**Kick-off: six-axis robot arm on a floor track**

A contract machining firm wants one arm to load machine tools on both sides of an aisle. It runs its cells itself, in two shifts, and its own fitters repair them. We will build 120 sets a year.

**Work**
- Carry 10 kg, gripper included, at 1.42 m from the arm's upright axis to the wrist centre. The load's centre lies within 100 mm of the middle of the tool face.
- Tool face to ISO 9409-1-40-4-M6.
- At least 3 m of usable travel, at 1 m/s.
- Swing at least ±150° about the upright axis.
- Speeds: 145°/s at the three main joints, 225°/s at the next two, 360°/s at the last.
- Return to a taught point within ±0.2 mm, track included.

**Place**
- A floor strip 850 mm wide and 5.5 m long, inside a fence, must hold the track and its moving cables.
- The concrete is uneven by up to 8 mm.
- Chips and coolant mist fall on the track, so its running surfaces must be shielded from above.
- Fitters of 100 kg will step on its sides.
- The control cabinet (three-phase, 380 V) stands at one end.

**Handling and repair**
- Whole set under 900 kg. The site hoist lifts 250 kg, and must be able to lift the arm.
- Any motor must come off with hand tools while the arm stays on its track.

**Safety**
- Nothing may drop when power fails.
- If a drive runs away, the machine itself must stop the track and the three main joints.
- After a night switched off, the arm must still know its joint positions.

We are a machine builder with our own welding and machining shop. Our longest milling table is 2.5 m, and we cannot grind gear teeth.

The designer's answer:

### What the load asks of each axis

I start from estimated masses, still to be weighed: upper arm 22 kg, elbow with its drives 24, forearm 12, wrist 3. The load's centre can lie 222 mm beyond the wrist centre.

- J2, arm stretched level: (22×0.31 + 24×0.65 + 12×1.05 + 3×1.32 + 10×1.49) × 9.81 ≈ 530 N m.
- J3: (12×0.43 + 3×0.70 + 10×0.87) × 9.81 ≈ 160 N m.
- J4 and J5: 10 × 9.81 × 0.222, plus the wrist, ≈ 23 N m. J6: 10 N m.
- J1: about 90 kg m² with the rotor. Reaching 145°/s in 0.6 s takes 90 × 2.53 / 0.6 ≈ 380 N m.
- Track: about 300 kg moves, and the rotor adds the equal of 90. Reaching 1 m/s in 0.3 s takes 1,300 N.

### Choices that set the layout

| Choice | Option | At the brief's limits | Result |
|---|---|---|---|
| Track drive | Ball screw, 40 mm | 4 m long, it whirls below 500 rpm; a 40 mm lead needs 1,500 | out |
| | Toothed belt | at full force, 0.1% stretch over 2 m is 2 mm of spring, which must settle at every stop | out |
| | Rack and pinion | same stiffness all along | chosen |
| J1 motor | On the axis | blocks the way for cables, which must then wrap outside | out |
| | Beside it, geared to a hollow reducer | cables rise through the middle | chosen |
| J2 | With spring balancer | 530 N m is already below the drive's 650 | left out |
| J1 stop | Fixed buffers | dog 40, buffers 2×50 and lug 29 at 152 mm radius use 64°, leaving ±148° | out |
| | Sliding stop | ±165° | chosen |

### A 4.5 m track from a 2.5 m table

Two 150 × 100 × 6 tubes carry rails 464 mm apart. With the arm stretched over one rail, that beam takes about 2.9 kN. Between feet 1,040 mm apart it sags 2,900 × 1,040³ / (48 × 210,000 × 8.85×10⁶) ≈ 0.04 mm.

Rail seats and rack ledges are 2,220 mm strips, two to a line. The welded frame is stress relieved, then milled one half at a time. Each half's two seats and ledge share one zero, and the second half is set true to the first.

At J2's peak of 1,900 N m, with the arm turned diagonally, the worst guide block takes roughly 1,900/2 × √(1/0.464² + 1/0.59²) ≈ 2.6 kN. About 1 kN of weight comes on top, since the arm stands 190 mm off the carriage's middle. The block is rated at 38.7 kN.

The pinion has 20 teeth and moves 200 mm a turn. Behind a 10:1 gearbox, 3,000 rpm gives 1 m/s. The gearbox stands on a slotted plate, and a push screw sets the backlash.

Between the rail covers the rack would lie open to chips. Two bent hoods of 2 mm sheet therefore stand behind it on the ledges and reach over it. They end about 3 mm short of the pinion's hub and 0.8 mm past the tooth tips, pass 31 mm under the carriage, and fall 2 mm to the back. A notch in the foot clears the right switch.

### Seven drives

| Axis | Needs | Motor × ratio, before losses | Reducer rated | Planned rating |
|---|---|---|---|---|
| Track | 1,300 N | 4.8×10/0.0318 = 1,510 N | 310 N m | 1,350 N |
| J1 | 380 N m | 4.8×120.75 = 580 | 980 | 400 |
| J2 | 530 | 6.4×121 = 774 | 784 | 650 |
| J3 | 160 | 2.4×121 = 290 | 245 | 230 |
| J4 | 23 | 1.27×80 = 102 | 76 | 60 |
| J5 | 23 | 0.64×80 = 51 | 34 | 34 |
| J6 | 10 | 0.48×100 = 48 | 16 | 15 |

J1 to J3 use cycloidal reducers whose own bearings carry the arm. J4 to J6 use strain wave units, which are short enough for elbow and wrist. The J1 gears are hobbed and hardened but not ground. They sit ahead of the 36.75:1 reducer, so their 0.16 mm of lash shrinks to 0.16/92/36.75 × 1,420 ≈ 0.07 mm at the wrist.

### Stopping a runaway

The overtravel switches trip 230 mm before the buffers. The carriage carries about 195 J, and 1,350 N takes that out in 145 mm. At 1 m/s the other 85 mm leave 85 ms for switch, drive and brake to act; tripping at 150 mm would leave 5. If drive and brake both fail, two buffers 70 mm long take 420 J over 35 mm. A drive that still pushes with 4,000 N brings 195 + 4,000 × 0.035 = 335 J; buffers of 50 mm would face 295 J with 300.

J2 and J3 have cast dogs that meet polyurethane buffers. At J1 the turret's dog pushes a slider along a 25 mm rod into one of two hollow buffers. A stretched run-in at J1 is estimated at 300 J and 28 kN.

### Pieces at 120 sets a year

Sand casting suits the hollow arm links: a pattern serves this volume, and one casting replaces many welded plates. It asks for about 1.5° of draft and some 3 mm of stock on machined faces.

| Pieces | Material | Process |
|---|---|---|
| Beams, cross members, seats, ledges | S235 | sawn, welded, milled |
| End plates, feet, ribs, tow bracket | S235 | laser cut, some bent, welded |
| Carriage plate | S235, 30 mm milled to 24 | plasma cut, milled both sides |
| Rail covers, rack hoods, trays, lids, motor box | DC01 sheet, 1.5 to 3 mm | laser cut, bent where needed |
| Base, turret | cast iron | sand cast, milled |
| Upper arm, elbow, forearm, wrist body, side covers | aluminium A356 | sand cast, milled |
| J1 gear and pinion | 16MnCr5 | hobbed, case hardened, bores ground |
| Pulleys, forearm ring, adapter, J4 and J5 motor mounts | aluminium 6061 | turned, milled or laser cut |
| Tool flange, wrist stub, J1 tube | C45 | turned |
| J1 liner, J4 cable tube | acetal | turned |

Iron suits the base and turret, which sit low and take the largest stop loads. Aluminium keeps down what J2 must hold up. Motors, reducers, rails, racks, chain, buffers and bearings are bought.

### Cables that turn with the arm

A 44-link chain feeds the carriage, and its upper run carries itself. Eight cables rise through J1 with 0.7 m free between clips, so 165° is 236° a metre, in cable rated for 360. Four go on through the hollow upper arm, entering and leaving on the J2 and J3 axes, so they only twist there. Four thin leads pass through J4. A lithium cell on a small lid in the base keeps the encoders' turn counts.

### Assembly and repair

Level the frame on its jack screws and tie it to the anchored pads. Add rails, racks and their hoods, trays and chain, then the carriage and its drive. The arm is built apart, from the base upward. It is hoisted on by four eye bolts, located by two dowels and held by four M16. The covers go on last.

Every motor unscrews with the arm in place, once its link is propped. J6 is the slowest: tool flange, reducer and wrist stub come out first. The J1 reducer is held from inside the base, so changing it means lifting the arm off.

### Check against the brief

| Target | Verdict |
|---|---|
| 10 kg at 1.42 m | reach met: 150 + 620 + √(155² + 630²) = 1,419 mm, or 1.42 m to the nearest centimetre; the drives carry 10 kg on the estimated masses; castings and joint bearings to be tested |
| Tool face | met: four M6 on a 40 mm circle, 25 mm pilot bore, 50 mm rim, 6 mm dowel hole |
| 3 m travel | met: 3.1 m between switches |
| Speeds | met: 3,000 rpm gives 149°/s at J1 to J3, 225°/s at J4 and J5 and 1 m/s on the track, and 6,000 rpm gives 360°/s at J6; but the track and J6 have no speed in reserve |
| ±150° | met: ±165° |
| ±0.2 mm | to be tested; the track pinion alone has 0.16 mm of lash before adjustment |
| 850 mm × 5.5 m | met: 758 mm over the pads, about 4,860 mm with the chain's bend at the buffer |
| Floor uneven by 8 mm | met: the jacks lift 11 mm |
| Under 900 kg; arm under 250 kg | about 750 and 180 kg expected; to be weighed |
| Running surfaces shielded | met: the rails lie under covers and the rack under its hoods; slanting splashes can still reach the tooth tips |
| 100 kg step | about 32 MPa in a cover between ribs; denting to be tested; missed at the ribs: a step on one's inner end puts 981 × 75 / (6 × 18² / 6) + 981 / (6 × 18) ≈ 236 MPa into its 18 × 6 mm post, and S235 yields at 235 |
| Cabinet at one end | met: its leads lie in the left tray |
| Motors off on site | met: socket-head screws hold every motor, so hexagon keys and a prop do |
| Two shifts | automatic oiling of guides and rack; endurance to be tested |
| Nothing drops | to be tested: every motor has a brake, but its holding torque is still to be confirmed; J2's must hold 530 / 121 = 4.4 N m |
| Runaway | missed at J1 to J3 if the drive still pushes at its peak: that adds about 200, 290 and 70 J, more than their buffers have left; the track is to be tested: the switch run-out has 85 mm to spare, and with a track drive that still pushes with 4,000 N the buffers face 335 J of their 420 |
| Positions kept overnight | to be tested |

Other weak spots: the chain's bend stands up to 360 mm out of one end, so the fence must leave room there. J4 to J6 have no mechanical stops, so the control must limit the turns of J4 and J5 to spare the leads through them. The polyurethane in the arm's stops is replaced after a crash.

Two things that the model below still lacks hold up its release. The cover ribs need thicker plate. J1 to J3 need stronger buffers, sized for the run-in, the drive's peak push and the arm's weight; at J1 that is over 300 + 200 = 500 J. Dogs, lugs, the J1 rod and the joints' main bearings must be recalculated for the higher force, and thicker buffers may cost swing.

design.py (build123d, millimetres) builds the pieces and their assembly, and ends with product, the parts list, where each made piece names the folder of its shop programs. Its other words: bodies: what moves as one, the first standing still; joins: how the copies of a body hold; joints: a tree, each at 0 in the pose drawn; stops: copies that meet at the end of a range; loops: pins that close a linkage; couples: gears, screws, belts and cables; cables: drawn only; order: each copy with the way it comes from, and how far; show: about six seconds of the product at work; yearly: how many are made in a year; spec: the ratings, loads, sizes and flows of such a product; drives: what moves each axis; tools: tool points with their payload. Part 1 of 6:

FILE: design.py
"""Six-axis arm, 10 kg at 1.42 m, on a 4.5 m rack-driven floor track."""

import math
from bisect import bisect
from collections import namedtuple
from functools import cache
from itertools import accumulate

from build123d import *


LOW = (Align.CENTER, Align.CENTER, Align.MIN)
HIGH = (Align.CENTER, Align.CENTER, Align.MAX)
CLEAR = {3: 3.4, 4: 4.5, 5: 5.5, 6: 6.6, 8: 9, 10: 11, 12: 13.5, 16: 17.5}  # clearance holes
HEAD = {3: 5.5, 4: 7, 5: 8.5, 6: 10, 8: 13, 10: 16, 12: 18, 16: 24}  # ISO 4762 heads
PITCH = {3: 0.5, 4: 0.7, 5: 0.8, 6: 1, 8: 1.25, 10: 1.5, 12: 1.75, 16: 2, 20: 2.5}
HEX_KEY = {3: 2.5, 4: 3, 5: 4, 6: 5, 8: 6, 10: 8, 12: 10, 16: 14}
BUTTON = {3: (5.6, 2.4), 4: (7.6, 2.2), 5: (9.5, 2.75), 6: (10.5, 3.3)}  # ISO 7045 and ISO 7380 heads
SPANNER, HEX_HEAD = {3: 5.5, 5: 8, 6: 10, 8: 13, 12: 18, 20: 30, 28: 34, 50: 56}, {8: 5.3, 20: 12.5}
WASHER = {8: (8.4, 16), 10: (10.5, 20), 16: (17, 30)}
SINK_D = 14  # counterbores for M8
KEY_PLAY = 0.3  # over the back of a key
O_CORD, THIN_CORD = 2.5, 1.5
O_GROOVES = {O_CORD: (3.4, 1.95), THIN_CORD: (2.1, 1.15)}  # width and depth
UNDER = Plane((0, 0, 0), (1, 0, 0), (0, 0, -1))
PILOT_PLAY = 0.04  # off every spigot that centres in an H7 bore
DOWEL_PRESS, IRON_PRESS = 0.03, 0.02  # off every hole that holds a dowel; less for small ones in cast iron
DOWEL_L = {3: 10, 4: 12, 6: 16, 8: 20}  # a dowel clocks each link to its reducer, and stands half in either
# Beside a close pilot the dowel is a diamond pin: its round half is pressed in, with the head's two lands across the line to the axis, so that it only clocks
DIAMOND_PLAY, DIAMOND_LAND, DIAMOND_FLANK = 0.06, 0.2, 30  # off the head, each land's width in diameters, and the flats' angle to the line between the lands
LEAD_IN, SHORT_LEAD_IN = 0.8, 0.3  # chamfer at the mouth of every seat, and of the wrist's shallow ones
DRAFT = 1.5
STOCK = 3  # on the machined faces of castings
BLEND = 8  # where two bodies of a casting meet
POCKET_R = 7  # in the corners of milled pockets

# P-clips: the bundle, the band's width and thickness, its rubber lining, the screw, its distance from the bundle
Clip = namedtuple("Clip", "d width t liner screw reach")
CABLE_CLIP, WRIST_CLIP, LEAD_CLIP = Clip(5, 10, 1.2, 0, 4, 10.5), Clip(10, 10, 1.2, 0, 4, 13), Clip(16, 15, 1, 1.8, 6, 17)
HARNESS_CLIP, BUNDLE_CLIP = Clip(22, 15, 1, 1.8, 6, 20), Clip(19, 15, 1, 1.8, 6, 18.5)
HARNESS_D, TURRET_BUNDLE_D = 23.4, 20.5  # over four cables that touch: the shut clips squeeze lining and jackets by 0.7 a side
TERMINAL_L, TERMINAL_W, TERMINAL_T, TERMINAL_TUBE_D, TERMINAL_TUBE_L = 23, 9.5, 1.7, 5.5, 8  # M5 earth terminal
LOCK_WASHER_D, LOCK_WASHER_W, LOCK_WASHER_T = 9.2, 1.8, 1.2  # DIN 127 B, M5
EARTH_STACK = TERMINAL_T + LOCK_WASHER_T


def circle(pcd, count, start=0):
    return [(pcd / 2 * math.cos(a), pcd / 2 * math.sin(a)) for a in (math.radians(start + 360 * k / count) for k in range(count))]


def grid(dx, dy, x=0, y=0):
    return [(x + i * dx / 2, y + j * dy / 2) for i, j in ((1, 1), (-1, 1), (-1, -1), (1, -1))]


def row(pitch, count, y=0):
    return [((k - (count - 1) / 2) * pitch, y) for k in range(count)]


def moved(points, dx, dy=0):
    return [(x + dx, y + dy) for x, y in points]


def from_below(points):
    """The same points on a face that looks down."""
    return [(x, -y) for x, y in points]


def line_angle(start, end):
    """Of the line between two points, from +x."""
    return math.degrees(math.atan2(end[1] - start[1], end[0] - start[0]))


def clip_axis(clip):
    """From a clip's seat to the middle of its bundle."""
    return clip.d / 2 + clip.liner + clip.t


def key_top(shaft, key):
    """From a shaft's axis to the back of its DIN 6885 key."""
    return shaft / 2 + {3: 1.2, 5: 2, 6: 2.5, 10: 3}[key]


# ---------------------------------------------------------------- track frame
TRACK_L = 4500
END_T = 15
BEAM_L = TRACK_L - 2 * END_T
BEAM_W, BEAM_H, BEAM_WALL, BEAM_R = 100, 150, 6, 10
BEAM_Y, BEAM_Z = 232, 95
BEAM_TOP, BEAM_IN, BEAM_OUT = BEAM_Z + BEAM_H, BEAM_Y - BEAM_W / 2, BEAM_Y + BEAM_W / 2
VENT_D, VENTS, BEAM_UNDER = 6, row(4000, 2), UNDER.offset(BEAM_H / 2)
FOOT_XS = [x for x, _ in row(1040, 5)]
CROSS_W, CROSS_H, CROSS_WALL, CROSS_R, CROSS_TOP = 100, 60, 5, 8, 185  # one at each pair of feet
CROSS_CLIPS, CROSS_EARTH = [(0, -105), (0, -80)], (0, 10)
FOOT_W, FOOT_L, FOOT_T, FOOT_R, FOOT_Z = 150, 92, 20, 32, 105
JACK_D, JACK_L, JACK_OUT, JACK_NUT_T = 20, 120, 55, 10
TIE_D = 10  # a screw through each hollow jack screw holds the frame down on its pad
GUSSET_T, GUSSET_X = 10, 60
GUSSET = [(0, 0), (58, 0), (58, 12), (16, 66), (0, 66)]
PAD_L, PAD_W, PAD_T, PAD_R = 245, 84, 20, 22
PAD_SOCKET_D, PAD_SOCKET_DEPTH = 20.5, 4
ANCHOR_D, ANCHORS = 18, row(180, 2)  # for M16 resin anchors, which are set on site
COVER_T, COVER_R, COVER_IN, COVER_OUT, COVER_TOP, COVER_SHOULDER = 2, 4, 198, 292, 355, 24
COVER_LIP_Z, COVER_SKIRT_Z, COVER_TAB_Z, COVER_TAB_W = 333, 268, 246, 40
COVER_L = BEAM_L / 2 - 2
COVER_SECTION = [(COVER_IN, COVER_LIP_Z), (COVER_IN, COVER_TOP), (COVER_OUT - COVER_SHOULDER, COVER_TOP), (COVER_OUT, COVER_TOP - COVER_SHOULDER), (COVER_OUT, COVER_SKIRT_Z)]
COVER_TABS = [x for x, _ in row(COVER_L - 90, 2)]
COVER_SCREWS, COVER_SCREW_Z, COVER_SLOT_L = row(20, 2), 257, 9
COVER_SKIRT = Plane((0, COVER_OUT, COVER_SCREW_Z), (-1, 0, 0), (0, 1, 0))
COVER_HOLES = [hole for x in COVER_TABS for hole in moved(COVER_SCREWS, x)]
# Each cover lies on five ribs, which are screwed to the beam by their feet and bear a fitter's step
RIB_T, RIB_XS, RIB_END, RIB_IN, RIB_UNDER = 6, row(520, 5), 206, 272, 331
RIB_FOOT_L, RIB_FOOT_W, RIB_FOOT_T, RIB_FOOT_Y, RIB_FOOT_HOLES = 60, 20, 8, 270, row(40, 2, -2)
RIB_Z = BEAM_TOP + RIB_FOOT_T
BEAM_RIB_HOLES = [hole for cover, _ in row(BEAM_L / 2, 2) for x, _ in RIB_XS for hole in moved(RIB_FOOT_HOLES, cover + x, RIB_FOOT_Y - BEAM_Y)]
RIB_OUT, RIB_TOP, RIB_SHOULDER = COVER_OUT - COVER_T, COVER_TOP - COVER_T, COVER_SHOULDER - COVER_T * (2 - math.sqrt(2))
RIB = [(RIB_END, RIB_UNDER, 0), (RIB_IN, RIB_UNDER, 3), (RIB_IN, 296, 0), (RIB_FOOT_Y - RIB_FOOT_W / 2 + 3, RIB_Z, 0), (RIB_FOOT_Y + RIB_FOOT_W / 2, RIB_Z, 0), (RIB_OUT, COVER_SKIRT_Z + 1, 0),
       (RIB_OUT, RIB_TOP - RIB_SHOULDER, COVER_R + 1), (RIB_OUT - RIB_SHOULDER, RIB_TOP, COVER_R + 1), (RIB_END, RIB_TOP, 0)]
LUG_T, LUG_Z, LUG_H = COVER_OUT - COVER_T - BEAM_OUT, 205, 62
LUG_HOLES = moved(COVER_SCREWS, 0, COVER_SCREW_Z - LUG_Z)
END_Z, END_ARCH_Z, END_NOTCH_Z, END_EAR_Y, END_EAR_R, END_POST_Y = 88, 115, 182, 13, 140, 186
END_SIDE = [(BEAM_IN - 35, END_ARCH_Z, 10), (BEAM_IN - 8, END_Z, 10), (COVER_OUT, END_Z, 10), (COVER_OUT, COVER_TOP - COVER_SHOULDER, 10), (COVER_OUT - COVER_SHOULDER, COVER_TOP, 10)]
END_OUTLINE = [*END_SIDE, (END_POST_Y, COVER_TOP, 5), (END_POST_Y, END_NOTCH_Z, 15), (END_EAR_Y, END_NOTCH_Z, 15), (END_EAR_Y, COVER_TOP, END_EAR_R), *[(-y, z, r) for y, z, r in END_SIDE[::-1]]]

# Size 30 ball guides on seats with a reference shoulder
SEAT_L, SEAT_W, SEAT_STOCK_H, SEAT_H, SEAT_LAND = 2220, 50, 15, 12, 8
RAIL_L, RAIL_W, RAIL_H, RAIL_WAIST, RAIL_PITCH, RAIL_SINK = 4440, 28, 26, 20.5, 80, 12
RAIL_Z = BEAM_TOP + SEAT_H
SEAT_SHIFT = SEAT_W / 2 - SEAT_LAND - RAIL_W / 2  # from the middle of the strip to the rail's
RAIL_HOLES = row(RAIL_PITCH, 56)
SEAT_HOLES = row(RAIL_PITCH, 28, SEAT_SHIFT)
SEAT_PITCH = len(SEAT_HOLES) * RAIL_PITCH
BLOCK_L, BLOCK_STEEL_L, BLOCK_W, BLOCK_H, BLOCK_GAP = 97.4, 70, 60, 45, 6
BLOCK_HOLES = grid(40, 40)
# At 1 m/s the carriage, arm, load and rotor carry 195 J. The motor's rated force or its brake stops them within the run-out; if both fail, a pair of buffers takes 420 J.
BUFFER_D, BUFFER_L, BUFFER_STUD, BUFFER_Z, RUN_OUT = 50, 70, 10, 311, 230
BUFFER_X = BEAM_L / 2 - BUFFER_L

# Helical rack and pinion, module 3, 10 mm along the rack from tooth to tooth
RACK_MODULE, RACK_PITCH, PINION_TEETH = 3, 10, 20
HELIX = math.degrees(math.acos(math.pi * RACK_MODULE / RACK_PITCH))
RACK_PRESSURE = math.degrees(math.atan(math.tan(math.radians(20)) / math.cos(math.radians(HELIX))))
PINION_R = PINION_TEETH * RACK_PITCH / (2 * math.pi)
RACK_L, RACK_SIZE, RACK_BACK, RACK_Z, RACK_HOLE_IN, RACK_SINK = 1000, 29, 26, 235, 9, 9
RACK_DOWEL_L, RACK_DOWEL_IN = 40, 12
RACK_XS = [200 + x for x, _ in row(RACK_L, 4)]
RACK_HOLES, RACK_DOWELS = row(125, 8, RACK_HOLE_IN - RACK_BACK), row(750, 2, RACK_HOLE_IN - RACK_BACK)
DRIVE_X, DRIVE_Y = 1305, -95
RACK_Y = DRIVE_Y - PINION_R
LEDGE_L, LEDGE_W, LEDGE_T, LEDGE_SHOULDER = 2220, 50, 17, 3  # the racks lie on a milled seat, their backs against its shoulder
LEDGE_Y = LEDGE_W / 2 - BEAM_IN
SWITCH_XS, SWITCH_Y, SWITCH_L, SWITCH_TOP = (RUN_OUT - BUFFER_X, -1850, BUFFER_X - RUN_OUT), -168, 88, 296  # overtravel, reference, overtravel
# Two hoods stand on the ledges' shoulders and cover the racks; they end between the tooth tips and the pinion's hub, and are notched for the right switch
HOOD_T, HOOD_R, HOOD_L, HOOD_BACK, HOOD_EDGE, HOOD_NOTCH = 2, 2, 2005, -156.5, -123, (30, 60, 14)
HOOD_XS, HOOD_FOOT = [200 + x for x, _ in row(HOOD_L + 1, 2)], RACK_Z + LEDGE_SHOULDER + HOOD_T
HOOD_SECTION, HOOD_HOLES = [(-177, HOOD_FOOT), (HOOD_BACK, HOOD_FOOT), (HOOD_BACK, 268), (HOOD_EDGE, 270)], row(480, 5, SWITCH_Y)
LEDGE_HOODS = [hole for x in HOOD_XS for hole in moved(HOOD_HOLES, x, -LEDGE_Y)]
LEDGE_HOLES, LEDGE_DOWELS = ([hole for x in RACK_XS for hole in moved(holes, x, RACK_Y - LEDGE_Y)] for holes in (RACK_HOLES, RACK_DOWELS))
LEDGE_SWITCHES = [(x, SWITCH_Y - LEDGE_Y) for x in SWITCH_XS]
LEDGE_BACK = RACK_Y - RACK_BACK - LEDGE_Y


def on_ledge(points, side):
    """Those of the track's points that lie on its right (1) or left (-1) ledge, from the middle of that ledge."""
    return [(x - side * LEDGE_L / 2, y) for x, y in points if x * side > 0]


# ---------------------------------------------------------------- carriage
CARRIAGE_X, CARRIAGE_L, CARRIAGE_W, CARRIAGE_T, CARRIAGE_R = 1035, 770, 536, 24, 10
CARRIAGE_Z = RAIL_Z + BLOCK_H
DECK = CARRIAGE_Z + CARRIAGE_T
DECK_FACE = Plane((-CARRIAGE_X, 0, CARRIAGE_T))  # the plate's holes are given in the track's x and y
CARRIAGE_STOCK, SKIM, DECK_W, BLOCK_SEAT_W = 30, 0.5, 396, 76  # the plate is milled flat on both sides, then the deck and the blocks' seats are skimmed
BLOCKS = grid(590, 2 * BEAM_Y, CARRIAGE_X)
BLOCK_BOLTS, BLOCK_SINK = [hole for block in BLOCKS for hole in moved(BLOCK_HOLES, *block)], 8
STRIKER_L, STRIKER_W, STRIKER_T, STRIKER_HOLES = 30, 60, 15, [(0, y) for y, _ in row(40, 2)]  # under the plate's corners, so that the buffers bear on most of their face
STRIKERS = grid(CARRIAGE_L - STRIKER_L, 2 * BEAM_Y, CARRIAGE_X)
STRIKER_BOLTS = [hole for striker in STRIKERS for hole in moved(STRIKER_HOLES, *striker)]
BUFFERS = row(2 * BEAM_Y, 2, BUFFER_Z)
TRAVEL = [way * (BUFFER_X - CARRIAGE_L / 2) - CARRIAGE_X for way in (-1, 1)]
DRIVE_PLATE_L, DRIVE_PLATE_W, DRIVE_PLATE_T, DRIVE_PLATE_R = 220, 150, 15, 8
DRIVE_SLOTS, DRIVE_SLOT_L = grid(186, 104), 23
NOSE_HOLE_D = 132  # leaves room to slide the pinion into mesh
GEARBOX_PILOT, GEARBOX_NOSE, GEARBOX_FLANGE, GEARBOX_FLANGE_T, GEARBOX_D, GEARBOX_H = 110, 42, 142, 14, 128, 148
GEARBOX_HOLES, GEARBOX_SINK, GEARBOX_ADAPTER, GEARBOX_RATIO = circle(165, 4, 45), 8.5, 24, 10
CARRIER_D, CARRIER_Z, SUN_D, SUN_Z, SUN_HUB_D = 104, (20, 80), 12, 40, 48
CLAMP_FACE = Plane((-16, 5, GEARBOX_H - 17), (1, 0, 0), (0, 1, 0))  # of the screw that closes the sun shaft's hub
GEARBOX_Z = DECK + DRIVE_PLATE_T
OUT_SHAFT_D, OUT_COLLAR_D, OUT_COLLAR_Z, OUT_END_Z, OUT_KEY, OUT_KEY_H, OUT_KEY_L = 32, 40, -47, -105, 10, 8, 50
SPACER_L, PINION_W, PINION_HUB_D, PINION_HUB_L = 6, 29, 50, 24
PINION_Z = OUT_COLLAR_Z - SPACER_L - PINION_HUB_L - PINION_W / 2
SPACER = [(16.1, 0), (20, 0), (21, 1), (21, SPACER_L - 1), (20, SPACER_L), (16.1, SPACER_L)]
END_WASHER_T = 6
END_WASHER = [(5.5, 0), (20, 0), (21, 1), (21, END_WASHER_T), (5.5, END_WASHER_T)]
PUSH_X, PUSH_Y, PUSH_L, PUSH_W, PUSH_H, PUSH_SCREW_Z = DRIVE_X - 35, 2, 50, 20, 20, 9
PUSH_HOLES, PUSH_FACE = row(32, 2), Plane((0, PUSH_W / 2, PUSH_SCREW_Z), (1, 0, 0), (0, 1, 0))
FELT_X, FELT_W, FELT_AXLE_D = DRIVE_X - 15 * RACK_PITCH, 25, 12
FELT_DROP = CARRIAGE_Z - SKIM - GEARBOX_Z - PINION_Z
PUMP_XY, PUMP_HOLES, PUMP_SIZE, PUMP_H, PUMP_EAR_T, RESERVOIR_H = (1115, 70), row(88, 2), 70, 55, 5, 85  # behind the track servo
MANIFOLD_XY, MANIFOLD_HOLES, MANIFOLD_W, MANIFOLD_L, MANIFOLD_H = (1100, 135), row(52, 2), 18, 66, 22
MANIFOLD_PORTS = [x for x, _ in row(9, 5)]
# The oil lines lie clipped on the deck, and drop through it beside each block and the felt pinion, clear of the switches
OIL_D, OIL_HOLE_D, OIL_SIDE, OIL_LANES = 4, 9, 188, (1056, 1036, 1016)
OIL_HOLES = [*grid(400, 2 * OIL_SIDE, CARRIAGE_X), (FELT_X - 45, DRIVE_Y)]
OIL_CLIPS = [*((x, -20, 0) for x in OIL_LANES), *((x, y, math.copysign(90, -y)) for x, y in grid(200, 2 * OIL_SIDE, CARRIAGE_X + 30))]  # the line's place, and the way to the screw
OIL_CLIP_HOLES = [moved(circle(2 * CABLE_CLIP.reach, 1, turn), x, y)[0] for x, y, turn in OIL_CLIPS]

# Cable chain 45 x 75, which bends 30 degrees a link at most. The outer bars butt when it lies straight, so the upper run carries itself.
# Near the right buffers its bend runs out through the end plate's notch, by 360 at most. The bars then bear 7 N m, a quarter of what its free span asks; the fence leaves room for it.
LINK_PITCH, LINK_H, LINK_W, LINK_INSIDE, LINK_PIN_D = 65, 62, 100, 76, 12
LINK_CUT_IN, LINK_CUT_OUT, LINK_PLAY, LINK_BAR_IN, LINK_BAR_T, LINK_CAP_D, LINK_CAP_T = 17, 8, 0.4, 24, 6, 20, 1.5
LINK_STOP_PLAY, LINK_WINDOW, LINK_SLOT = 0.1, (20, 36), (6, 56)
LINK_BACK_BEND = math.degrees(LINK_STOP_PLAY / (LINK_H / 2))
LINKS, LINKS_BELOW, LINKS_IN_BEND = 44, 30, 7
CHAIN_X, CHAIN_Y = 97, 107
TRAY_T, TRAY_R, TRAY_W, TRAY_H, TRAY_L = 2, 4, 146, 22, TRACK_L / 2 - 2  # through the end plates' notches
TRAY_SECTION = [(TRAY_W / 2, TRAY_H), (TRAY_W / 2, 0), (-TRAY_W / 2, 0), (-TRAY_W / 2, TRAY_H)]
TRAY_SCREWS = grid(50, 114)  # on each cross member
TRAY_X = (TRACK_L - TRAY_L) / 2
TRAY_HOLES = [(x - TRAY_X, y) for at, side in zip(FOOT_XS[2:], (1, -1, 1)) for x, y in grid(50, 114, at) if (x - at) * side > 0]
CROSS_HOLES = [*moved(TRAY_SCREWS, 0, CHAIN_Y), CROSS_EARTH]
ANCHOR_HOLES = [(0, y) for _, y in TRAY_SCREWS[1:3]]
TRAY_FLOOR = CROSS_TOP + TRAY_T
CHAIN_Z = TRAY_FLOOR + LINK_H / 2 + 0.2
CHAIN_FOOT_T, CHAIN_FOOT_W = 4, 128
# The cabinet's two leads come in through the left end plate's notch and lie in the left tray, under the carriage's way, up to the glands in the feed socket's end
FEED_L, FEED_W, FEED_H, FEED_GLAND_D, FEED_GLAND_L, FEED_GLANDS = 120, 94, 52, 36, 32, row(46, 2)


def chain_bends(rolled=0, bent=LINKS_IN_BEND):
    """The angle at each pin, once so many links have rolled off the bend onto the tray."""
    start = LINKS_BELOW + rolled
    return [180 / bent * max(0, min(k + 0.5, start + bent) - max(k - 0.5, start)) for k in range(LINKS + 1)]


def chain_pins(rolled=0, bent=LINKS_IN_BEND):
    """x, z and slope at each pin, from the fixed end to the towed one."""
    x, z, pins = CHAIN_X, CHAIN_Z, []
    for slope in accumulate(chain_bends(rolled, bent)):
        pins.append((x, z, slope))
        x, z = x + LINK_PITCH * math.cos(math.radians(slope)), z + LINK_PITCH * math.sin(math.radians(slope))
    return pins


TOW_X, TOW_Z, _ = chain_pins()[-1]
TOW_T, TOW_R, TOW_W, CHEEK_T = 6, 6, 116, 6
SHELF_Z = TOW_Z - LINK_H / 2
TOW_SECTION = [(1355, DECK + TOW_T), (1438, DECK + TOW_T), (1510, SHELF_Z), (1586, SHELF_Z)]
TOW_FOOT_HOLES = grid(30, 70, 1385)
CHAIN_END_HOLES = [(44, 24), (44, -24)]  # from the last pin
TOW_SHELF_HOLES = [(TOW_X - x, y) for x, y in CHAIN_END_HOLES]
CHEEK = [(1348, DECK, 0), (1450, DECK, 8), (1520, 466, 10), (1616, 466, 28), (1616, 546, 38), (1496, 546, 40), (1410, 372, 14), (1348, 372, 16)]

# ---------------------------------------------------------------- the arm's skeleton
ARM_X = 845
SHOULDER_OUT, SHOULDER_UP = 150, 478
UPPER_L, UPPER_LEAN = 620, 55
ELBOW_UP, FORE_L = 155, 630
SHOULDER = Vector(ARM_X, -SHOULDER_OUT, DECK + SHOULDER_UP)
UPPER_WAY = Vector(0, math.sin(math.radians(UPPER_LEAN)), math.cos(math.radians(UPPER_LEAN)))
ELBOW = SHOULDER + UPPER_WAY * UPPER_L
WRIST = ELBOW + Vector(0, -FORE_L, ELBOW_UP)
J1_RANGE, J2_RANGE, J3_RANGE = (-165, 165), (-30, 205), (-135, 30)

# End stops: cast lugs and solid polyurethane, 95 Shore A, which takes 4.3 J a cm3 and 20 MPa at half its length. After a crash the polyurethane is replaced.
# A run-in at 145 degrees a second, stretched out with 10 kg and with the rotors: J1 300 J, 25 mm, 28 kN; J2 210 J, 22 mm, 21 kN; J3 50 J, 12 mm, 10 kN.
# J2 and J3: a dog on the upper arm meets a buffer on a lug of the next casting, STOP_MARGIN past each end of the range.
# The buffer, its length, its distance from the axis and height over the reducer's seat, the dog's width and its angle on the arm, the lug's thickness at its tip, its heel
Stop = namedtuple("Stop", "d l r z dog turn tip heel")
J2_STOP, J3_STOP = Stop(40, 50, 143, 6, 36, 2, 16, (60, 130)), Stop(30, 30, 105, 11, 32, 210, 30, (12, 76))
STOP_MARGIN, STOP_STUD, STOP_STUD_L, STOP_RIM, STOP_BULGE, STOP_STOCK, LUG_R = 3, 8, 12, 2, 6, 2, 5
# Where each dog stands as it meets a buffer, from +y toward +z, and the way it runs
J2_STOPS = [(90 - UPPER_LEAN - J2_STOP.turn + end + way * STOP_MARGIN, way) for end, way in zip(J2_RANGE, (-1, 1))]
J3_STOPS = [(90 - UPPER_LEAN - J3_STOP.turn - end + way * STOP_MARGIN, way) for end, way in zip(J3_RANGE, (1, -1))]
# J1 turns too far for fixed buffers: the turret's dog meets the nose of a slider, 2 degrees past each end of the range, and drives it along a rod into one of two hollow buffers
J1_ROD_D, J1_ROD_Y, J1_ROD_Z, J1_BUFFER_D, J1_BUFFER_BORE, J1_BUFFER_L, J1_BUFFER_PRESS = 25, 152, 204, 50, 26, 50, 0.5
SLIDER_W, SLIDER_BORE, SLIDER_FOOT, SLIDER_SHOULDER, SLIDER_TOP, SLIDER_NOSE, SLIDER_R, SLIDER_PLAY = 40, 25.2, 27.5, 26, 62, 20, 4, 0.5
J1_LUG_X, J1_LUG_T, J1_LUG_W, J1_LUG_TOP = SLIDER_W / 2 + J1_BUFFER_L - J1_BUFFER_PRESS, 29, 53, J1_ROD_Z + SLIDER_SHOULDER
J1_ROD_L, J1_ROD_SCREWS = 2 * (J1_LUG_X + J1_LUG_T), row(2 * J1_LUG_X + J1_LUG_T, 2, J1_ROD_Y)
J1_DOG_W, J1_DOG_DROP = 40, 31
J1_DOG = [(-100, -6, 0), (-100, 62, 0), (-158, 62, 8), (-170, 30, 20), (-170, -J1_DOG_DROP - STOCK, 3), (-134, -J1_DOG_DROP - STOCK, 3), (-134, -6, 4)]


def by_dog(degrees, way, points):
    """On a reducer's seat, from distances along a dog and ahead of it."""
    return from_below([tuple(Vector(out, way * ahead).rotate(Axis.Z, degrees))[:2] for out, ahead in points])


def buffer_seats(stop, stops):
    """The lugs' faces, from the reducer's seat; their x points away from the axis."""
    ways = [by_dog(*at, [(stop.r, stop.dog / 2 + stop.l), (1, 0), (0, -1)]) for at in stops]
    return [Plane((*middle, stop.z), (*out, 0), (*back, 0)) for middle, out, back in ways]


def buffer_room(stop):
    """What is milled out before a lug, for the buffer to bulge into: from and to along the dog, from and to ahead of it, and the floor."""
    return stop.r - stop.d / 2 - POCKET_R, stop.r + stop.d, stop.dog / 2, stop.dog / 2 + stop.l, stop.z - stop.d / 2 - STOP_BULGE


# Zero holes: a reamed hole on each side of every joint. The two line up, and take a gauge's pins, only in the pose as drawn
ZERO_D, ZERO_DEPTH = 6, 8

# Thin section ball bearings: bore, outside, width, balls, their number, and the ground journal's interference (m5, k5)
Bearing = namedtuple("Bearing", "d od w ball balls press")
GEAR_BEARING, WRIST_BEARING = Bearing(80, 100, 10, 5, 33, 0.025), Bearing(50, 65, 7, 3.75, 28, 0.015)
BEARING_SEAL_T, BEARING_SEAL_PRESS = 0.6, 0.1

# Servos with brake and absolute encoder: frame, pilot, bolt circle, screw, flange, lengths of stator, brake and encoder, shaft, its length, key, a round cap's diameter
Servo = namedtuple("Servo", "size pilot pcd screw flange stator brake cap shaft out key drum", defaults=[0])
MAIN_SERVO = Servo(130, 110, 145, 8, 12, 115, 40, 46, 22, 45, 6, 124)
TRACK_SERVO = MAIN_SERVO._replace(drum=90)
J2_SERVO = Servo(130, 110, 145, 8, 12, 150, 40, 50, 22, 45, 6)
J3_SERVO = Servo(110, 95, 130, 8, 12, 150, 40, 45, 19, 45, 6)
J4_SERVO = Servo(60, 50, 70, 5, 7, 72, 33, 20, 14, 30, 5)
J5_SERVO = Servo(60, 50, 70, 5, 7, 52, 33, 20, 14, 24, 5)
J6_SERVO = Servo(40, 30, 46, 4, 5, 58, 28, 19, 8, 18, 3)
# The J6 servo has one low socket, which passes along a groove in the wrist body; its plug goes in afterwards through the side opening
J6_SOCKET_D, J6_SOCKET_H = 14, 3
J6_SOCKET = Plane((-J6_SERVO.size / 2 - J6_SOCKET_H, 0, J6_SERVO.stator + J6_SERVO.brake - 8), z_dir=(-1, 0, 0))
SOCKET_SIDE, SOCKET_L, POWER_D, SIGNAL_D, CAP_INSET = 19, 24, 28, 22, 3
END_SCREW = {22: 6, 19: 6, 14: 5, 8: 3}  # tapped in the end of a shaft
TIE_SCREWS, TIE_SCREW_L = circle(112, 4, 45), 16  # on the track servo's shoulder

# Base
BASE_W, BASE_R, BASE_PLATE_T, BASE_H = 324, 34, 24, 213
BASE_CONE = [(0, 10), (160, 10), (160, 24), (153, 29), (150, 40), (121, 196), (119, BASE_H + STOCK), (0, BASE_H + STOCK)]
BASE_ROOM = [(0, -STOCK), (143, -STOCK), (142, 36), (115.5, 176), (109.5, 183), (0, 183)]
BASE_BOX_W, BASE_BOX_Y, BASE_BOX_H, BASE_BOX_WALL = 200, 175, 178, 18
BASE_WINDOW_W, BASE_WINDOW_H, BASE_WINDOW_Z = 112, 116, 96
BASE_BOLTS, BASE_BOLT_Z, BASE_SPOT_D = grid(260, 260), 22, 34
BASE_DOWELS, BASE_DOWEL_L, BASE_DOWEL_IN = [(140, 88), (-140, -75)], 30, 18  # the arm goes on one way only
# The foot has a round hole for the first dowel, and for the second a slot that points at the first
BASE_DOWEL_D, BASE_DOWEL_DEPTH, BASE_SLOT_PLAY, BASE_SLOT_TRAVEL = 12, 15, 0.04, 2
BASE_HOLE, BASE_SLOT = from_below(BASE_DOWELS)
BASE_SLOT_W, BASE_SLOT_TURN = BASE_DOWEL_D + BASE_SLOT_PLAY, line_angle(BASE_SLOT, BASE_HOLE)
BASE_SEAT = [(100, 5.5), (82, 9)]  # centres the reducer and holds the cable tube
BASE_O_RING, TUBE_O_RING, SERVO_O_RING = 110, 68, 116  # shut the J1 grease room under the carrier, the cable tube and the servo
BASE_PASSAGE_D = 62
BASE_TOP = Plane.XY.offset(BASE_H)
BASE_TUBE_SEAT = BASE_TOP.offset(-BASE_SEAT[1][1])
BASE_BACK = Plane((0, BASE_BOX_Y, BASE_WINDOW_Z), (-1, 0, 0), (0, 1, 0))
BASE_ZERO = Plane((120, 0, BASE_H - 10), z_dir=(1, 0, 0))
BASE_STOP_FLOOR, BASE_ROD_FACE = Plane((0, J1_ROD_Y, J1_ROD_Z - SLIDER_FOOT - SLIDER_PLAY)), Plane((J1_ROD_L / 2 + STOCK, J1_ROD_Y, J1_ROD_Z), z_dir=(1, 0, 0))
# Fresh J1 grease goes in by a plug in the base and through the carrier to the lower main bearing, and drives the old up and out of the turret; the same plug drains it
GREASE_D, GREASE_TURN, GREASE_PCD, GREASE_DROP, GREASE_O_RING, BASE_PORT_R = 8, 140, 150, 15, 12, 120
(J1_GREASE,), BASE_PORT_WAY = circle(GREASE_PCD, 1, GREASE_TURN), Vector(1, 0, 0).rotate(Axis.Z, GREASE_TURN)
BASE_GREASE, BASE_PORT = Plane((*J1_GREASE, BASE_H)), Plane(BASE_PORT_WAY * BASE_PORT_R + (0, 0, BASE_H - GREASE_DROP), (0, 0, 1), BASE_PORT_WAY)
BASE_PORT_DEPTH, BASE_PORT_THREAD = BASE_PORT_R - GREASE_PCD / 2 + GREASE_D, 14
# Under the base's top: the seats of the J1 carrier's screws, and bosses for two harness clips and two earth screws
BASE_SCREW_SEAT, BASE_BOSS_FACE, BASE_BOSS_D, BASE_SINK_D = UNDER.offset(-185), UNDER.offset(-180), 16, 26
BASE_CLIPS, BASE_EARTHS = row(156, 2, 45), row(72, 2, 90)
PANEL_W, PANEL_H, PANEL_T, PANEL_R = 142, 146, 3, 6
PANEL_SCREWS = grid(128, 132)
PANEL_SOCKETS, PANEL_SOCKET_DS = [(-21, 28), (34, 36)], (50, 28)  # power, feedback
PANEL_EARTH, PANEL_SOCKET_IN, PANEL_SOCKET_RIM, PANEL_NUT_T = (20, 8), 16, 4, 6
PLUG_SPLAY = 45
BOARD_L, BOARD_W, BOARD_T, BOARD_Y, BOARD_STAND = 90, 50, 1.6, -31, 10  # encoder battery board
BOARD_HOLES, BOARD_HOLE_D = grid(82, 42), 3.2
BOARD_PLUGS, BOARD_CELL_Y = row(14, 4, 17), -11
BOARD_PEGS, BOARD_PEG_D = moved([(-23.2, 6), (23.2, -6)], 0, BOARD_CELL_Y), 2.6  # of the AA cell's holder
LID_L, LID_W, LID_T, LID_R, LID_OPENING, LID_SCREWS = 116, 58, 2, 4, (93, 52), grid(104, 36)  # the board comes out on a lid of its own
PANEL_LID_SCREWS = moved(LID_SCREWS, 0, BOARD_Y)
DECK_DOWELS = moved(BASE_DOWELS, ARM_X)
DECK_THREADS = {16: moved(BASE_BOLTS, ARM_X), 10: [*moved(DRIVE_SLOTS, DRIVE_X, DRIVE_Y), (FELT_X, DRIVE_Y)], 8: moved(TOW_FOOT_HOLES, 0, CHAIN_Y),
                6: moved(PUSH_HOLES, PUSH_X, PUSH_Y) + moved(PUMP_HOLES, *PUMP_XY), 5: moved(MANIFOLD_HOLES, *MANIFOLD_XY), CABLE_CLIP.screw: OIL_CLIP_HOLES}

J1_CASE_D, J1_CASE_H, J1_CARRIER_D, J1_PILOT_D, J1_SPIGOT_H, J1_GEAR_Z = 250, 58, 190, 200, 5, 69
J1_CARRIER_BOLTS, J1_CARRIER_DOWEL, J1_CARRIER_THREAD = circle(150, 9), [(-75, 0)], 22
# All 18 screws go up through the case into the turret, in six groups of three
J1_CASE_PCD, J1_CASE_BOLT_Z, J1_DOWEL = 226, 12, 8
J1_CASE_BOLTS, J1_CASE_DOWEL = [hole for turn in (-10, 0, 10) for hole in circle(J1_CASE_PCD, 6, turn)], circle(J1_CASE_PCD, 1, 150)
J1_GEAR_BOLTS = circle(96, 6)
J1_INPUT_D, J1_INPUT_BORE, J1_INPUT_RIM, J1_INPUT_Z, J1_RACES, J1_O_RING = 83, 66, 108, 20, (12, 48), 204
GEAR_MODULE, J1_GEAR_TEETH, J1_PINION_TEETH, GEAR_BACKLASH = 2, 92, 28, 0.08
J1_MOTOR_Y = GEAR_MODULE * (J1_GEAR_TEETH + J1_PINION_TEETH) / 2
J1_REDUCTION = 36.75
# The centre gear runs in two bearings: the reducer's below it, and one on its hub in the turret
J1_GEAR_W, J1_GEAR_BORE, J1_GEAR_SHOULDER_D, J1_GEAR_SHOULDER_Z, J1_GEAR_BOLT_Z, J1_GEAR_SINK_D = 14, 72, 85, 17.5, 8.5, 9.5
J1_GEAR_H, J1_GEAR_FILLET = J1_GEAR_SHOULDER_Z + GEAR_BEARING.w, 0.6
J1_PINION_W, J1_PINION_L, J1_PINION_HUB, J1_PINION_Z, J1_SET_Z = 20, 38, 42, 10, 30
J1_SET_FACE = Plane((J1_PINION_HUB / 2, 0, J1_SET_Z), (0, 1, 0), (1, 0, 0))
J1_TUBE_D = 60
J1_TUBE_BORE, J1_TUBE_L = 52, 121
J1_TUBE = [(J1_TUBE_BORE / 2, 0), (40, 0), (40.9, 0.9), (40.9, 3.9), (J1_TUBE_D / 2, 3.9), (J1_TUBE_D / 2, J1_TUBE_L - 4), (28.5, J1_TUBE_L), (27, J1_TUBE_L), (J1_TUBE_BORE / 2, J1_TUBE_L - 1)]
# An acetal liner with a bell mouth is pressed in, and keeps the harness off the tube and the base's cored passage; the J1 seal passes over it. Radius, z and rounding
LINER_BORE, LINER_L, LINER_MOUTH, LINER_PRESS = 47, 145, 5, 0.1
LINER_R = (J1_TUBE_BORE + LINER_PRESS) / 2
J1_LINER = [(LINER_BORE / 2, -LINER_L, 1.5), (LINER_R - 0.5, -LINER_L, 0), (LINER_R, 2 - LINER_L, 0), (LINER_R, 0, 0), (29.5, 0, 0), (29.5, LINER_MOUTH - 1.5, 0), (29, LINER_MOUTH, 0),
            (LINER_BORE / 2, LINER_MOUTH, LINER_MOUTH)]

# Turret
TURRET_H, TURRET_ROOM_D, TURRET_ROOM_H, TURRET_PAD_Z = 52, 195, 27.5, 57
TURRET_PILOT = [(J1_PILOT_D, 6)]
TURRET_BEARING_FACE, TURRET_BEARING = UNDER.offset(-TURRET_ROOM_H - 1), [(GEAR_BEARING.od, GEAR_BEARING.w + 1)]  # the outer ring floats
TURRET_SEAL_FACE, TURRET_SEAL = TURRET_BEARING_FACE.offset(-TURRET_BEARING[0][1]), [(80, 8)]
TURRET_MOTOR_SEAT = [(MAIN_SERVO.pilot, 5.5), (66, 49)]
J2_UP = SHOULDER_UP - BASE_H - J1_CASE_H
JOINT_SIDE = 75  # from the arm's middle plane to the seats of the J2 and J3 reducers
J2_MOTOR_X, J3_MOTOR_X = 5, 15
J2_BARREL_R, J3_BARREL_R = 112, 79
TURRET_PAD = Plane.XY.shift_origin((0, J1_MOTOR_Y, 0)).offset(TURRET_PAD_Z)
J2_SEAT = Plane((-JOINT_SIDE, -SHOULDER_OUT, J2_UP), (0, 1, 0), (-1, 0, 0))
J2_MOTOR_FACE = Plane((J2_MOTOR_X, -SHOULDER_OUT, J2_UP), (0, 1, 0), (1, 0, 0))
TURRET_CLIPS, TURRET_SPOT_Z = [(-108, HARNESS_CLIP.reach), (70, BUNDLE_CLIP.reach)], 48  # the harness's clips stand on posts
TURRET_EYES, EYE_THREAD, EYE_L, EYE_SPOT_D = [(95, -55), (95, 55), (-95, 55)], 10, 17, 26  # for four DIN 580 eye bolts, which come out once the arm is hoisted on
BARREL_EYE = Plane((-56, -SHOULDER_OUT, J2_UP + J2_BARREL_R - 1))  # the fourth
TURRET_UNDER_D = 256  # faced inside the dog
POST_H, POST_STUD, POST_NECK, POST_THREAD, POST_SPOT_D = 30, 10, 1.5, 12, 15


def barrel_port(centre, r, degrees):
    """On a barrel that lies along x, at an angle from +y toward +z."""
    out = Vector(0, 1, 0).rotate(Axis.X, degrees)
    return Plane(Vector(-28, *centre) + out * r, (1, 0, 0), out)


# Each grease room has a low inlet and a high outlet; J1's inlet is in the base. The plug's face and the hole's depth
TURRET_PORTS = [(Plane((-52, 48, TURRET_H - 2), (1, 0, 0), (0, 0, 1)), 27), *((barrel_port((-SHOULDER_OUT, J2_UP), J2_BARREL_R, degrees), 36) for degrees in (200, 90))]
TURRET_ZEROS = [Plane((J1_CASE_D / 2, 0, 28), z_dir=(1, 0, 0)), barrel_port((-SHOULDER_OUT, J2_UP), J2_BARREL_R, 180 - UPPER_LEAN)]
# rows of lofted bodies: place along, two sides across, two sides toward the mould halves, fullness, parting
TURRET_NECK = [(10, 50, 118, -66, 34, 3, 0), (45, 48, 150, -68, 26, 3.5, 0), (80, 50, 186, -69, 12, 4, 0), (120, 56, 218, -69, 4, 4, 0), (165, 70, 236, -69, 2, 4, 0)]
TURRET_BULGE = [(-12, -156, -66, -50, 50, 2.5, 0), (12, -166, -60, -58, 58, 3, 0), (36, -186, -54, -68, 68, 6, 0), (66, -188, -52, -69, 69, 8, 0)]

# Cycloidal reducers of J2 and J3, 121 to 1, with their own main bearings: flange, its screws, pilot, carrier, output screws and dowel, input sleeve
Cycloid = namedtuple("Cycloid", "flange pcd count screw pilot depth carrier spigot out_pcd out_count out_screw dowel sleeve seal back servo")
J2_REDUCER = Cycloid(222, 204, 16, 8, 170, 38, 148, 60, 116, 12, 10, 8, 40, 62, JOINT_SIDE + J2_MOTOR_X, J2_SERVO)
J3_REDUCER = Cycloid(156, 140, 12, 6, 120, 32, 102, 40, 76, 8, 8, 6, 35, 52, JOINT_SIDE + J3_MOTOR_X, J3_SERVO)
CYCLOID_FLANGE_T, CYCLOID_OUT, CYCLOID_BOLT_Z, CYCLOID_WALL, SEAL_W = 24, 27, 15, 25, 7
CYCLOID_RATIO, RACE, INPUT_WEB, O_RING_OVER, SEAL_IN = 121, 8, 10, 4, 8

# Upper arm: x from J2 to J3, z outward; it bows toward -y
UPPER_ROWS = [(-110, -110, 110, 4, 66, 6, 34), (4, -110, 110, 4, 66, 6, 34), (60, -112, 88, 4, 68, 6, 34), (130, -108, 44, 4, 74, 6, 34), (220, -106, 27, 4, 76, 6, 34), (340, -106, 25, 4, 76, 6, 34),
              (450, -90, 32, 4, 70, 6, 34), (550, -80, 62, 4, 64, 6, 34), (616, -80, 80, 4, 62, 6, 34), (700, -80, 80, 4, 62, 6, 34)]
UPPER_PARTING = 34
UPPER_ROOM = [(40, -34, 26, 27, 61, 5, 34), (95, -62, 26, 24, 63, 5, 34), (140, -96, 30, 12, 66, 4.5, 34), (220, -98, 19, 11, 69, 5, 34), (340, -98, 17, 11, 69, 5, 34),
              (450, -82, 24, 11, 63, 5, 34), (510, -66, 30, 14, 58, 4, 34), (550, -40, 28, 22, 55, 3, 34), (590, -28, 24, 23, 54, 3, 34)]
UPPER_HUBS = [(0, 176, 146, 22, J2_REDUCER), (UPPER_L, 122, 104, 18, J3_REDUCER)]  # place, boss, recess, the washers' seats
UPPER_SPOT = 4  # the seats lie so far under the recess's floor
# The harness's seats in four clips. The first and last stand in open notches at the hubs, so that the moving loops end in rubber and pass no cast edge
UPPER_CLIPS, UPPER_BOSS_D, UPPER_BOSS_H = [(80, 0, 35), (240, -38, 24), (370, -38, 24), (558, 0, 27)], 18, 18
UPPER_NOTCHES, NOTCH_Y, NOTCH_W, NOTCH_R = [(45, 108, 30), (515, 595, 24)], -7, 60, 12  # from, to and floor
UPPER_PORTS = [(165, -37, 44), (299, -37, 44), (463, -18, 30)]
UPPER_DOGS, DOG_ROOT = [(J2_STOP, 0), (J3_STOP, UPPER_L)], 16  # one stands by each hub
DOG_FLOOR_L, DOG_FLOOR_Z = 100, 23  # over the J2 dog the floor is thick from wall to wall
UPPER_ZEROS = [Plane((0, UPPER_ROWS[0][1], UPPER_PARTING), z_dir=(0, -1, 0)), Plane((UPPER_L, UPPER_ROWS[-1][2], UPPER_PARTING), z_dir=(0, 1, 0))]
HATCH_X, HATCH_Y, HATCH_L, HATCH_W, HATCH_R, HATCH_Z, HATCH_T, HATCH_RIM = 268, -40, 300, 112, 24, 86, 2, 17
HATCH_SCREWS = [(x, y) for y in (47, -47) for x, _ in row(120, 3)]
UPPER_HATCH = Plane((HATCH_X, HATCH_Y, HATCH_Z), (1, 0, 0), (0, 0, 1))

# Elbow, about the J3 axis
J4_BARREL_R, J4_ROOM_R, ELBOW_FRONT, ELBOW_BACK, ELBOW_DOME = 78, 67, -119, 168, 62
ELBOW_FLAT_X, ELBOW_FLAT_Y = 58, -80
ELBOW_WINDOW_Y, ELBOW_WINDOW_L, ELBOW_WINDOW_W = 20, 188, 62
ELBOW_SLOT_Y, ELBOW_SLOT_L, ELBOW_SLOT_W = 58, 36, 88  # lets the wrist's leads past the J4 servo
ELBOW_NECK = [(10, -70, 70, -62, 8, 4, 0), (55, -68, 70, -62, 10, 4, 0), (90, -76, 82, -56, 22, 3.5, 0), (122, -88, 100, -50, 40, 3, 0)]
J3_SEAT = Plane((-JOINT_SIDE, 0, 0), (0, 1, 0), (-1, 0, 0))
J3_MOTOR_FACE = Plane((J3_MOTOR_X, 0, 0), (0, 0, -1), (1, 0, 0))
J4_SEAT = Plane((0, ELBOW_FRONT, ELBOW_UP), (1, 0, 0), (0, -1, 0))
ELBOW_FLAT = Plane((ELBOW_FLAT_X, 0, ELBOW_UP), (0, 1, 0), (1, 0, 0))

ELBOW_ENTRY, ELBOW_ENTRY_D = Plane((-J4_BARREL_R, 45, ELBOW_UP), (0, 1, 0), (-1, 0, 0)), 34
GROMMET_LIP, GROMMET_L, GROMMET_GRIP, TRUNKS = 3, 14.5, 0.4, {12: (0, -7), 10: (0, 8)}  # the wrist's two trunk cables and their places in the grommet
# An angle on a milled flat carries the harness's last clip, before its cables part
ANGLE_T, ANGLE_W, ANGLE_FOOT, ANGLE_H, ANGLE_CLIP_Z = 4, 44, 55, 114, 102
ANGLE_SECTION, ANGLE_HOLES = [(0, ANGLE_H), (0, 0), (-ANGLE_FOOT, 0)], moved(row(18, 2), -36, -7)
ANGLE_LEG, ANGLE_CLIP_HOLE = Plane((0, 0, ANGLE_CLIP_Z), (0, -1, 0), (1, 0, 0)), (10, 0)
ELBOW_ANGLE = Plane((2 - J4_BARREL_R, 23, ELBOW_UP + ANGLE_HOLES[0][1]), (0, 1, 0), (-1, 0, 0))
ELBOW_PORTS = [(barrel_port((0, 0), J3_BARREL_R, degrees), 28) for degrees in (270, 155)]  # grease
SPARE_Y, SPARE_H = 88, 10
ELBOW_BOSSES = [(SPARE_Y, 24, SPARE_H), (-55, 36, 7)]  # on top: place, diameter and height
ELBOW_SPARE = Plane((0, SPARE_Y, ELBOW_UP + J4_BARREL_R + SPARE_H), (1, 0, 0), (0, 0, 1))  # a plugged spare port
ELBOW_ZEROS = [barrel_port((0, 0), J3_BARREL_R, -UPPER_LEAN), Plane((0, ELBOW_FRONT + 14, ELBOW_UP + J4_BARREL_R))]
ELBOW_POST, ELBOW_CLIP = Plane((2 - J4_BARREL_R, 96, ELBOW_UP), (0, 0, 1), (-1, 0, 0)), (0, 66)  # two clips hold the J3 leads, the second beside the servo
BOX_Y, BOX_L, BOX_W, BOX_H, BOX_T, BOX_X = 21, 198, 100, 73.5, 1.5, 132
BOX_SCREWS, BOX_RELIEF, BOX_GAP = row(32, 2), 3, 0.5

# Strain wave units, from the output face down: output, its screws and dowel, nose, flange, its screws and levels, body, input end, bore
Wave = namedtuple("Wave", "out out_pcd out_count out_screw dowel nose flange pcd count screw top seat body end hub hub_pcd hub_screw tail bore shaft")
J4_REDUCER = Wave(97, 72, 12, 5, 4, 115, 147, 132, 12, 5, -14, -25, 115, -57.5, 54, 45, 4, -64.5, 36, 44)
J5_REDUCER = Wave(62, 46, 8, 4, 4, 70, 90, 82, 12, 3, -11, -19, 70, -28, 34, 26, 3, -34, 16, 24)
J6_REDUCER = Wave(54, 40, 8, 3, 3, 64, 80, 71, 8, 3, -7, -14, 60, -18, 20, 0, 0, -20, 8, 20)
J4_RATIO, J5_RATIO, J6_RATIO = 50, 80, 100
J6_OUT_O_RING, J6_SEAT_O_RING = 23, 61  # with the blind flange and the servo's shaft seal, these shut the J6 grease room
WAVE_PROUD, WAVE_THREAD = 3, 7.5

# HTD 5M belts, 9 wide
BELT_PITCH, BELT_W, BELT_LAND, BELT_BACK, GROOVE_D, GROOVE_DEPTH, PULLEY_FACE = 5, 9, 0.57, 1.1, 3.2, 2.2, 11
J4_TEETH, J4_MOTOR_TEETH, J4_BELT_TEETH, J4_CENTRES = 40, 25, 70, 93
J5_TEETH, J5_BELT_TEETH = 30, 100
J5_CENTRES = (J5_BELT_TEETH - J5_TEETH) * BELT_PITCH / 2
PULLEY_RECESS = 3
J4_PULLEY_HUB, J5_PULLEY_HUB, J5_PULLEY_SINK = 13, 5, 4
MOTOR_HUB_D, MOTOR_HUB_END = 30, 15
MOTOR_SET_FACE = Plane((MOTOR_HUB_D / 2, 0, 9.5), (0, 1, 0), (1, 0, 0))
J4_BELT_Y = ELBOW_FRONT + J4_REDUCER.seat - J4_REDUCER.tail - PULLEY_RECESS + J4_PULLEY_HUB + PULLEY_FACE / 2
J4_MOTOR_Y = -36
BRACKET_T, BRACKET_W, BRACKET_TOWER_W, BRACKET_FOOT_H, BRACKET_R = 12, 94, 64, 19, 3
BRACKET_H = BOX_X - BOX_T - ELBOW_FLAT_X
BRACKET_AXIS = J4_CENTRES - ELBOW_FLAT_X
# The J4 servo slides in slots along the line of centres, 1.4 % of the belt's length each way, and is screwed to a nut plate once the belt is tight
BELT_TAKE_UP, NUT_PLATE_W, NUT_PLATE_T, NUT_PLATE_R = 5, 62, 6, 5
BRACKET_BOLTS = row(81, 2)
BRACKET_FOOT = Plane((0, -BRACKET_AXIS, -BRACKET_T / 2), (1, 0, 0), (0, -1, 0))
BRACKET_TOP = Plane((0, BRACKET_H - BRACKET_AXIS, -BRACKET_T / 2), (1, 0, 0), (0, 1, 0))
BOX_HOLES = [(J4_MOTOR_Y - BRACKET_T / 2 - BOX_Y, y) for y, _ in BOX_SCREWS]
# The junction block stands behind the J4 servo under the motor box; the trunks enter it from below, and three plugs go into each side
JUNCTION_Y, JUNCTION_W, JUNCTION_H, JUNCTION_EAR_T, JUNCTION_EAR_W, JUNCTION_BOLTS = 104, 24, 66, 4, 12, [(0, y) for y, _ in row(76, 2)]
JUNCTION_SOCKETS = [Plane((0, side * JUNCTION_W / 2, z), (1, 0, 0), (0, side, 0)) for side in (1, -1) for z in (20, 38, 56)]
JUNCTION_PLUG_D, JUNCTION_PLUG_L, JUNCTION_SOCKET_D, JUNCTION_SOCKET_L = 13, 14, 10, 8
RING_D, RING_T, RING_RECESS, RING_BOLT_Z, RING_SINK_D = 162, 14, 2.5, 7.5, 9.5
RING_PROFILE = [(17.1, RING_T - 3), (17.1, 0), (J4_REDUCER.out / 2, 0), (J4_REDUCER.out / 2, SHORT_LEAD_IN - RING_RECESS), (J4_REDUCER.out / 2 + SHORT_LEAD_IN, -RING_RECESS), (RING_D / 2 - 1, -RING_RECESS),
                (RING_D / 2, 1 - RING_RECESS), (RING_D / 2, RING_T - 1), (RING_D / 2 - 1, RING_T), (28 - PILOT_PLAY / 2, RING_T), (28 - PILOT_PLAY / 2, RING_T + 2.5), (27.5, RING_T + 3), (23, RING_T + 3), (23, RING_T - 3)]
J4_TUBE_L = 110  # it ends 9 past the heads of the pulley's screws, with a rounded mouth
J4_TUBE = [(14.5, -J4_TUBE_L, 1.5), (16.5, -J4_TUBE_L, 0), (17, 0.5 - J4_TUBE_L, 0), (17, 0, 0), (22.9, 0, 0), (22.9, 6, 0), (14.5, 6, 4)]

# Forearm, about the wrist centre: x toward the elbow, y toward the belt
FORE_END = FORE_L + ELBOW_FRONT + J4_REDUCER.seat - RING_T
FORE_R, FORE_SIDE, FORE_SIDE_END, FORK_GAP, FORK_DEPTH = 55, 52, 338, 33, 84
FORE_ROWS = [(-FORE_R, -57, 57, -FORE_R, FORE_R, 12, 0), (4, -57, 57, -FORE_R, FORE_R, 12, 0), (170, -57, 57, -54.5, 54.5, 12, 0), (325, -57, 57, -54, 54, 10, 0), (365, -58, 58, -57, 57, 3.2, 0),
             (410, -67, 67, -66, 66, 2.1, 0), (455, -78, 78, -77, 77, 2, 0), (FORE_END + 6, -80, 80, -79, 79, 2, 0)]
FORE_ROOM_X, FORE_ROOM_L, FORE_ROOM_W, FORE_ROOM_H = 210, 228, 86, 90
FORE_WINDOW_L, FORE_WINDOW_H = 212, 66
FORE_NECK_ROOM = [(0, 300), (38, 300), (41, 350), (46, 400), (46, 450), (38, 460), (20, 460), (20, FORE_END + 6), (0, FORE_END + 6)]
FORE_BOLTS = [(i * a, j * b) for a, b in ((62, 28), (28, 62)) for i in (1, -1) for j in (1, -1)]
FORE_DOWEL, FORE_DOWEL_D = [(0, -68)], 6
FORE_ZEROS = [Plane((FORE_END - 15, 0, FORE_ROWS[-1][4])), Plane((0, -42, FORE_R))]
FORE_CLIP_X, COIL_R, COIL_Z = 88, 30, 13  # behind this clip the J6 leads coil round the J5 axis, under the side cover
FORE_CLIP_HOLE = (FORE_CLIP_X, COIL_R - WRIST_CLIP.reach)
FORE_POCKET_W, FORE_POCKET_FLOOR, FORE_POCKET_X, FORE_FLANGE_T = 22, 54, 385, 10
FORE_BELT_SIDE = Plane((0, FORE_SIDE, 0), (1, 0, 0), (0, 1, 0))
FORE_CABLE_SIDE = Plane((0, -FORE_SIDE, 0), (1, 0, 0), (0, -1, 0))
FORE_BACK = Plane((FORE_END, 0, 0), (0, 1, 0), (1, 0, 0))
FORE_BACK_SEAT = [(56, 3.3)]
SIDE_COVER_END, SIDE_COVER_WALL = 332, 4
SIDE_COVER_STEPS = [(-2, 0, 0), (16, 0.6, 0.6), (29, 12, 18), (33, 19, 30)]  # height, and how far the flanks and the ends stand in there; the raw inside clears the pulleys by 4
SIDE_COVER_R = 51.5
SIDE_COVER_SCREWS, SIDE_COVER_SCREW_Z = grid(128, 88, 176), 12
J5_OUT_Y = 29
J5_PLATE_L, J5_PLATE_W, J5_PLATE_T, J5_PLATE_R = 76, 90, 6, 5
J5_PLATE_SCREWS, J5_SLOT_L = grid(56, 77), 8.5
J5_BELT_Y = J5_OUT_Y - J5_REDUCER.tail - PULLEY_RECESS + J5_PULLEY_HUB + PULLEY_FACE / 2
STUB_PILOT, STUB_T, STUB_BOLTS = 66, 5, circle(77, 6)

# Wrist body, in the forearm's coordinates, and tool flange
WRIST_R, WRIST_SIDE, WRIST_NECK_R, WRIST_NOSE, WRIST_FLANGE_T = 46, 31, 40, 88, 8
WRIST_ROOM, WRIST_ROOM_END, WRIST_OPENING, WRIST_BOLT_Y = 44, 26, 58, 25.5
WRIST_GROOVE_W, WRIST_GROOVE = J6_SOCKET_D + 6, J6_SOCKET_H + 0.5  # for the J6 servo's socket
WRIST_FRONT = Plane((-WRIST_NOSE, 0, 0), (0, 1, 0), (-1, 0, 0))
WRIST_BELT_SIDE = Plane((0, WRIST_SIDE, 0), (1, 0, 0), (0, 1, 0))
WRIST_CABLE_SIDE = Plane((0, -WRIST_SIDE, 0), (1, 0, 0), (0, -1, 0))
WRIST_FRONT_SEAT = [(62, 2.3)]
WRIST_ZEROS = [Plane((0, -15, WRIST_R)), Plane((-70, 0, WRIST_NECK_R))]  # the second lines up with the tool flange's dowel hole
WRIST_BEARING_SEAT = [(WRIST_BEARING.od, WRIST_BEARING.w + 0.5)]  # the outer ring floats: the reducer's bearing locates the wrist
STUB_SHOULDER, STUB_END, STUB_R = FORE_SIDE - WRIST_SIDE, FORE_SIDE - WRIST_SIDE + WRIST_BEARING.w, (WRIST_BEARING.d + WRIST_BEARING.press) / 2
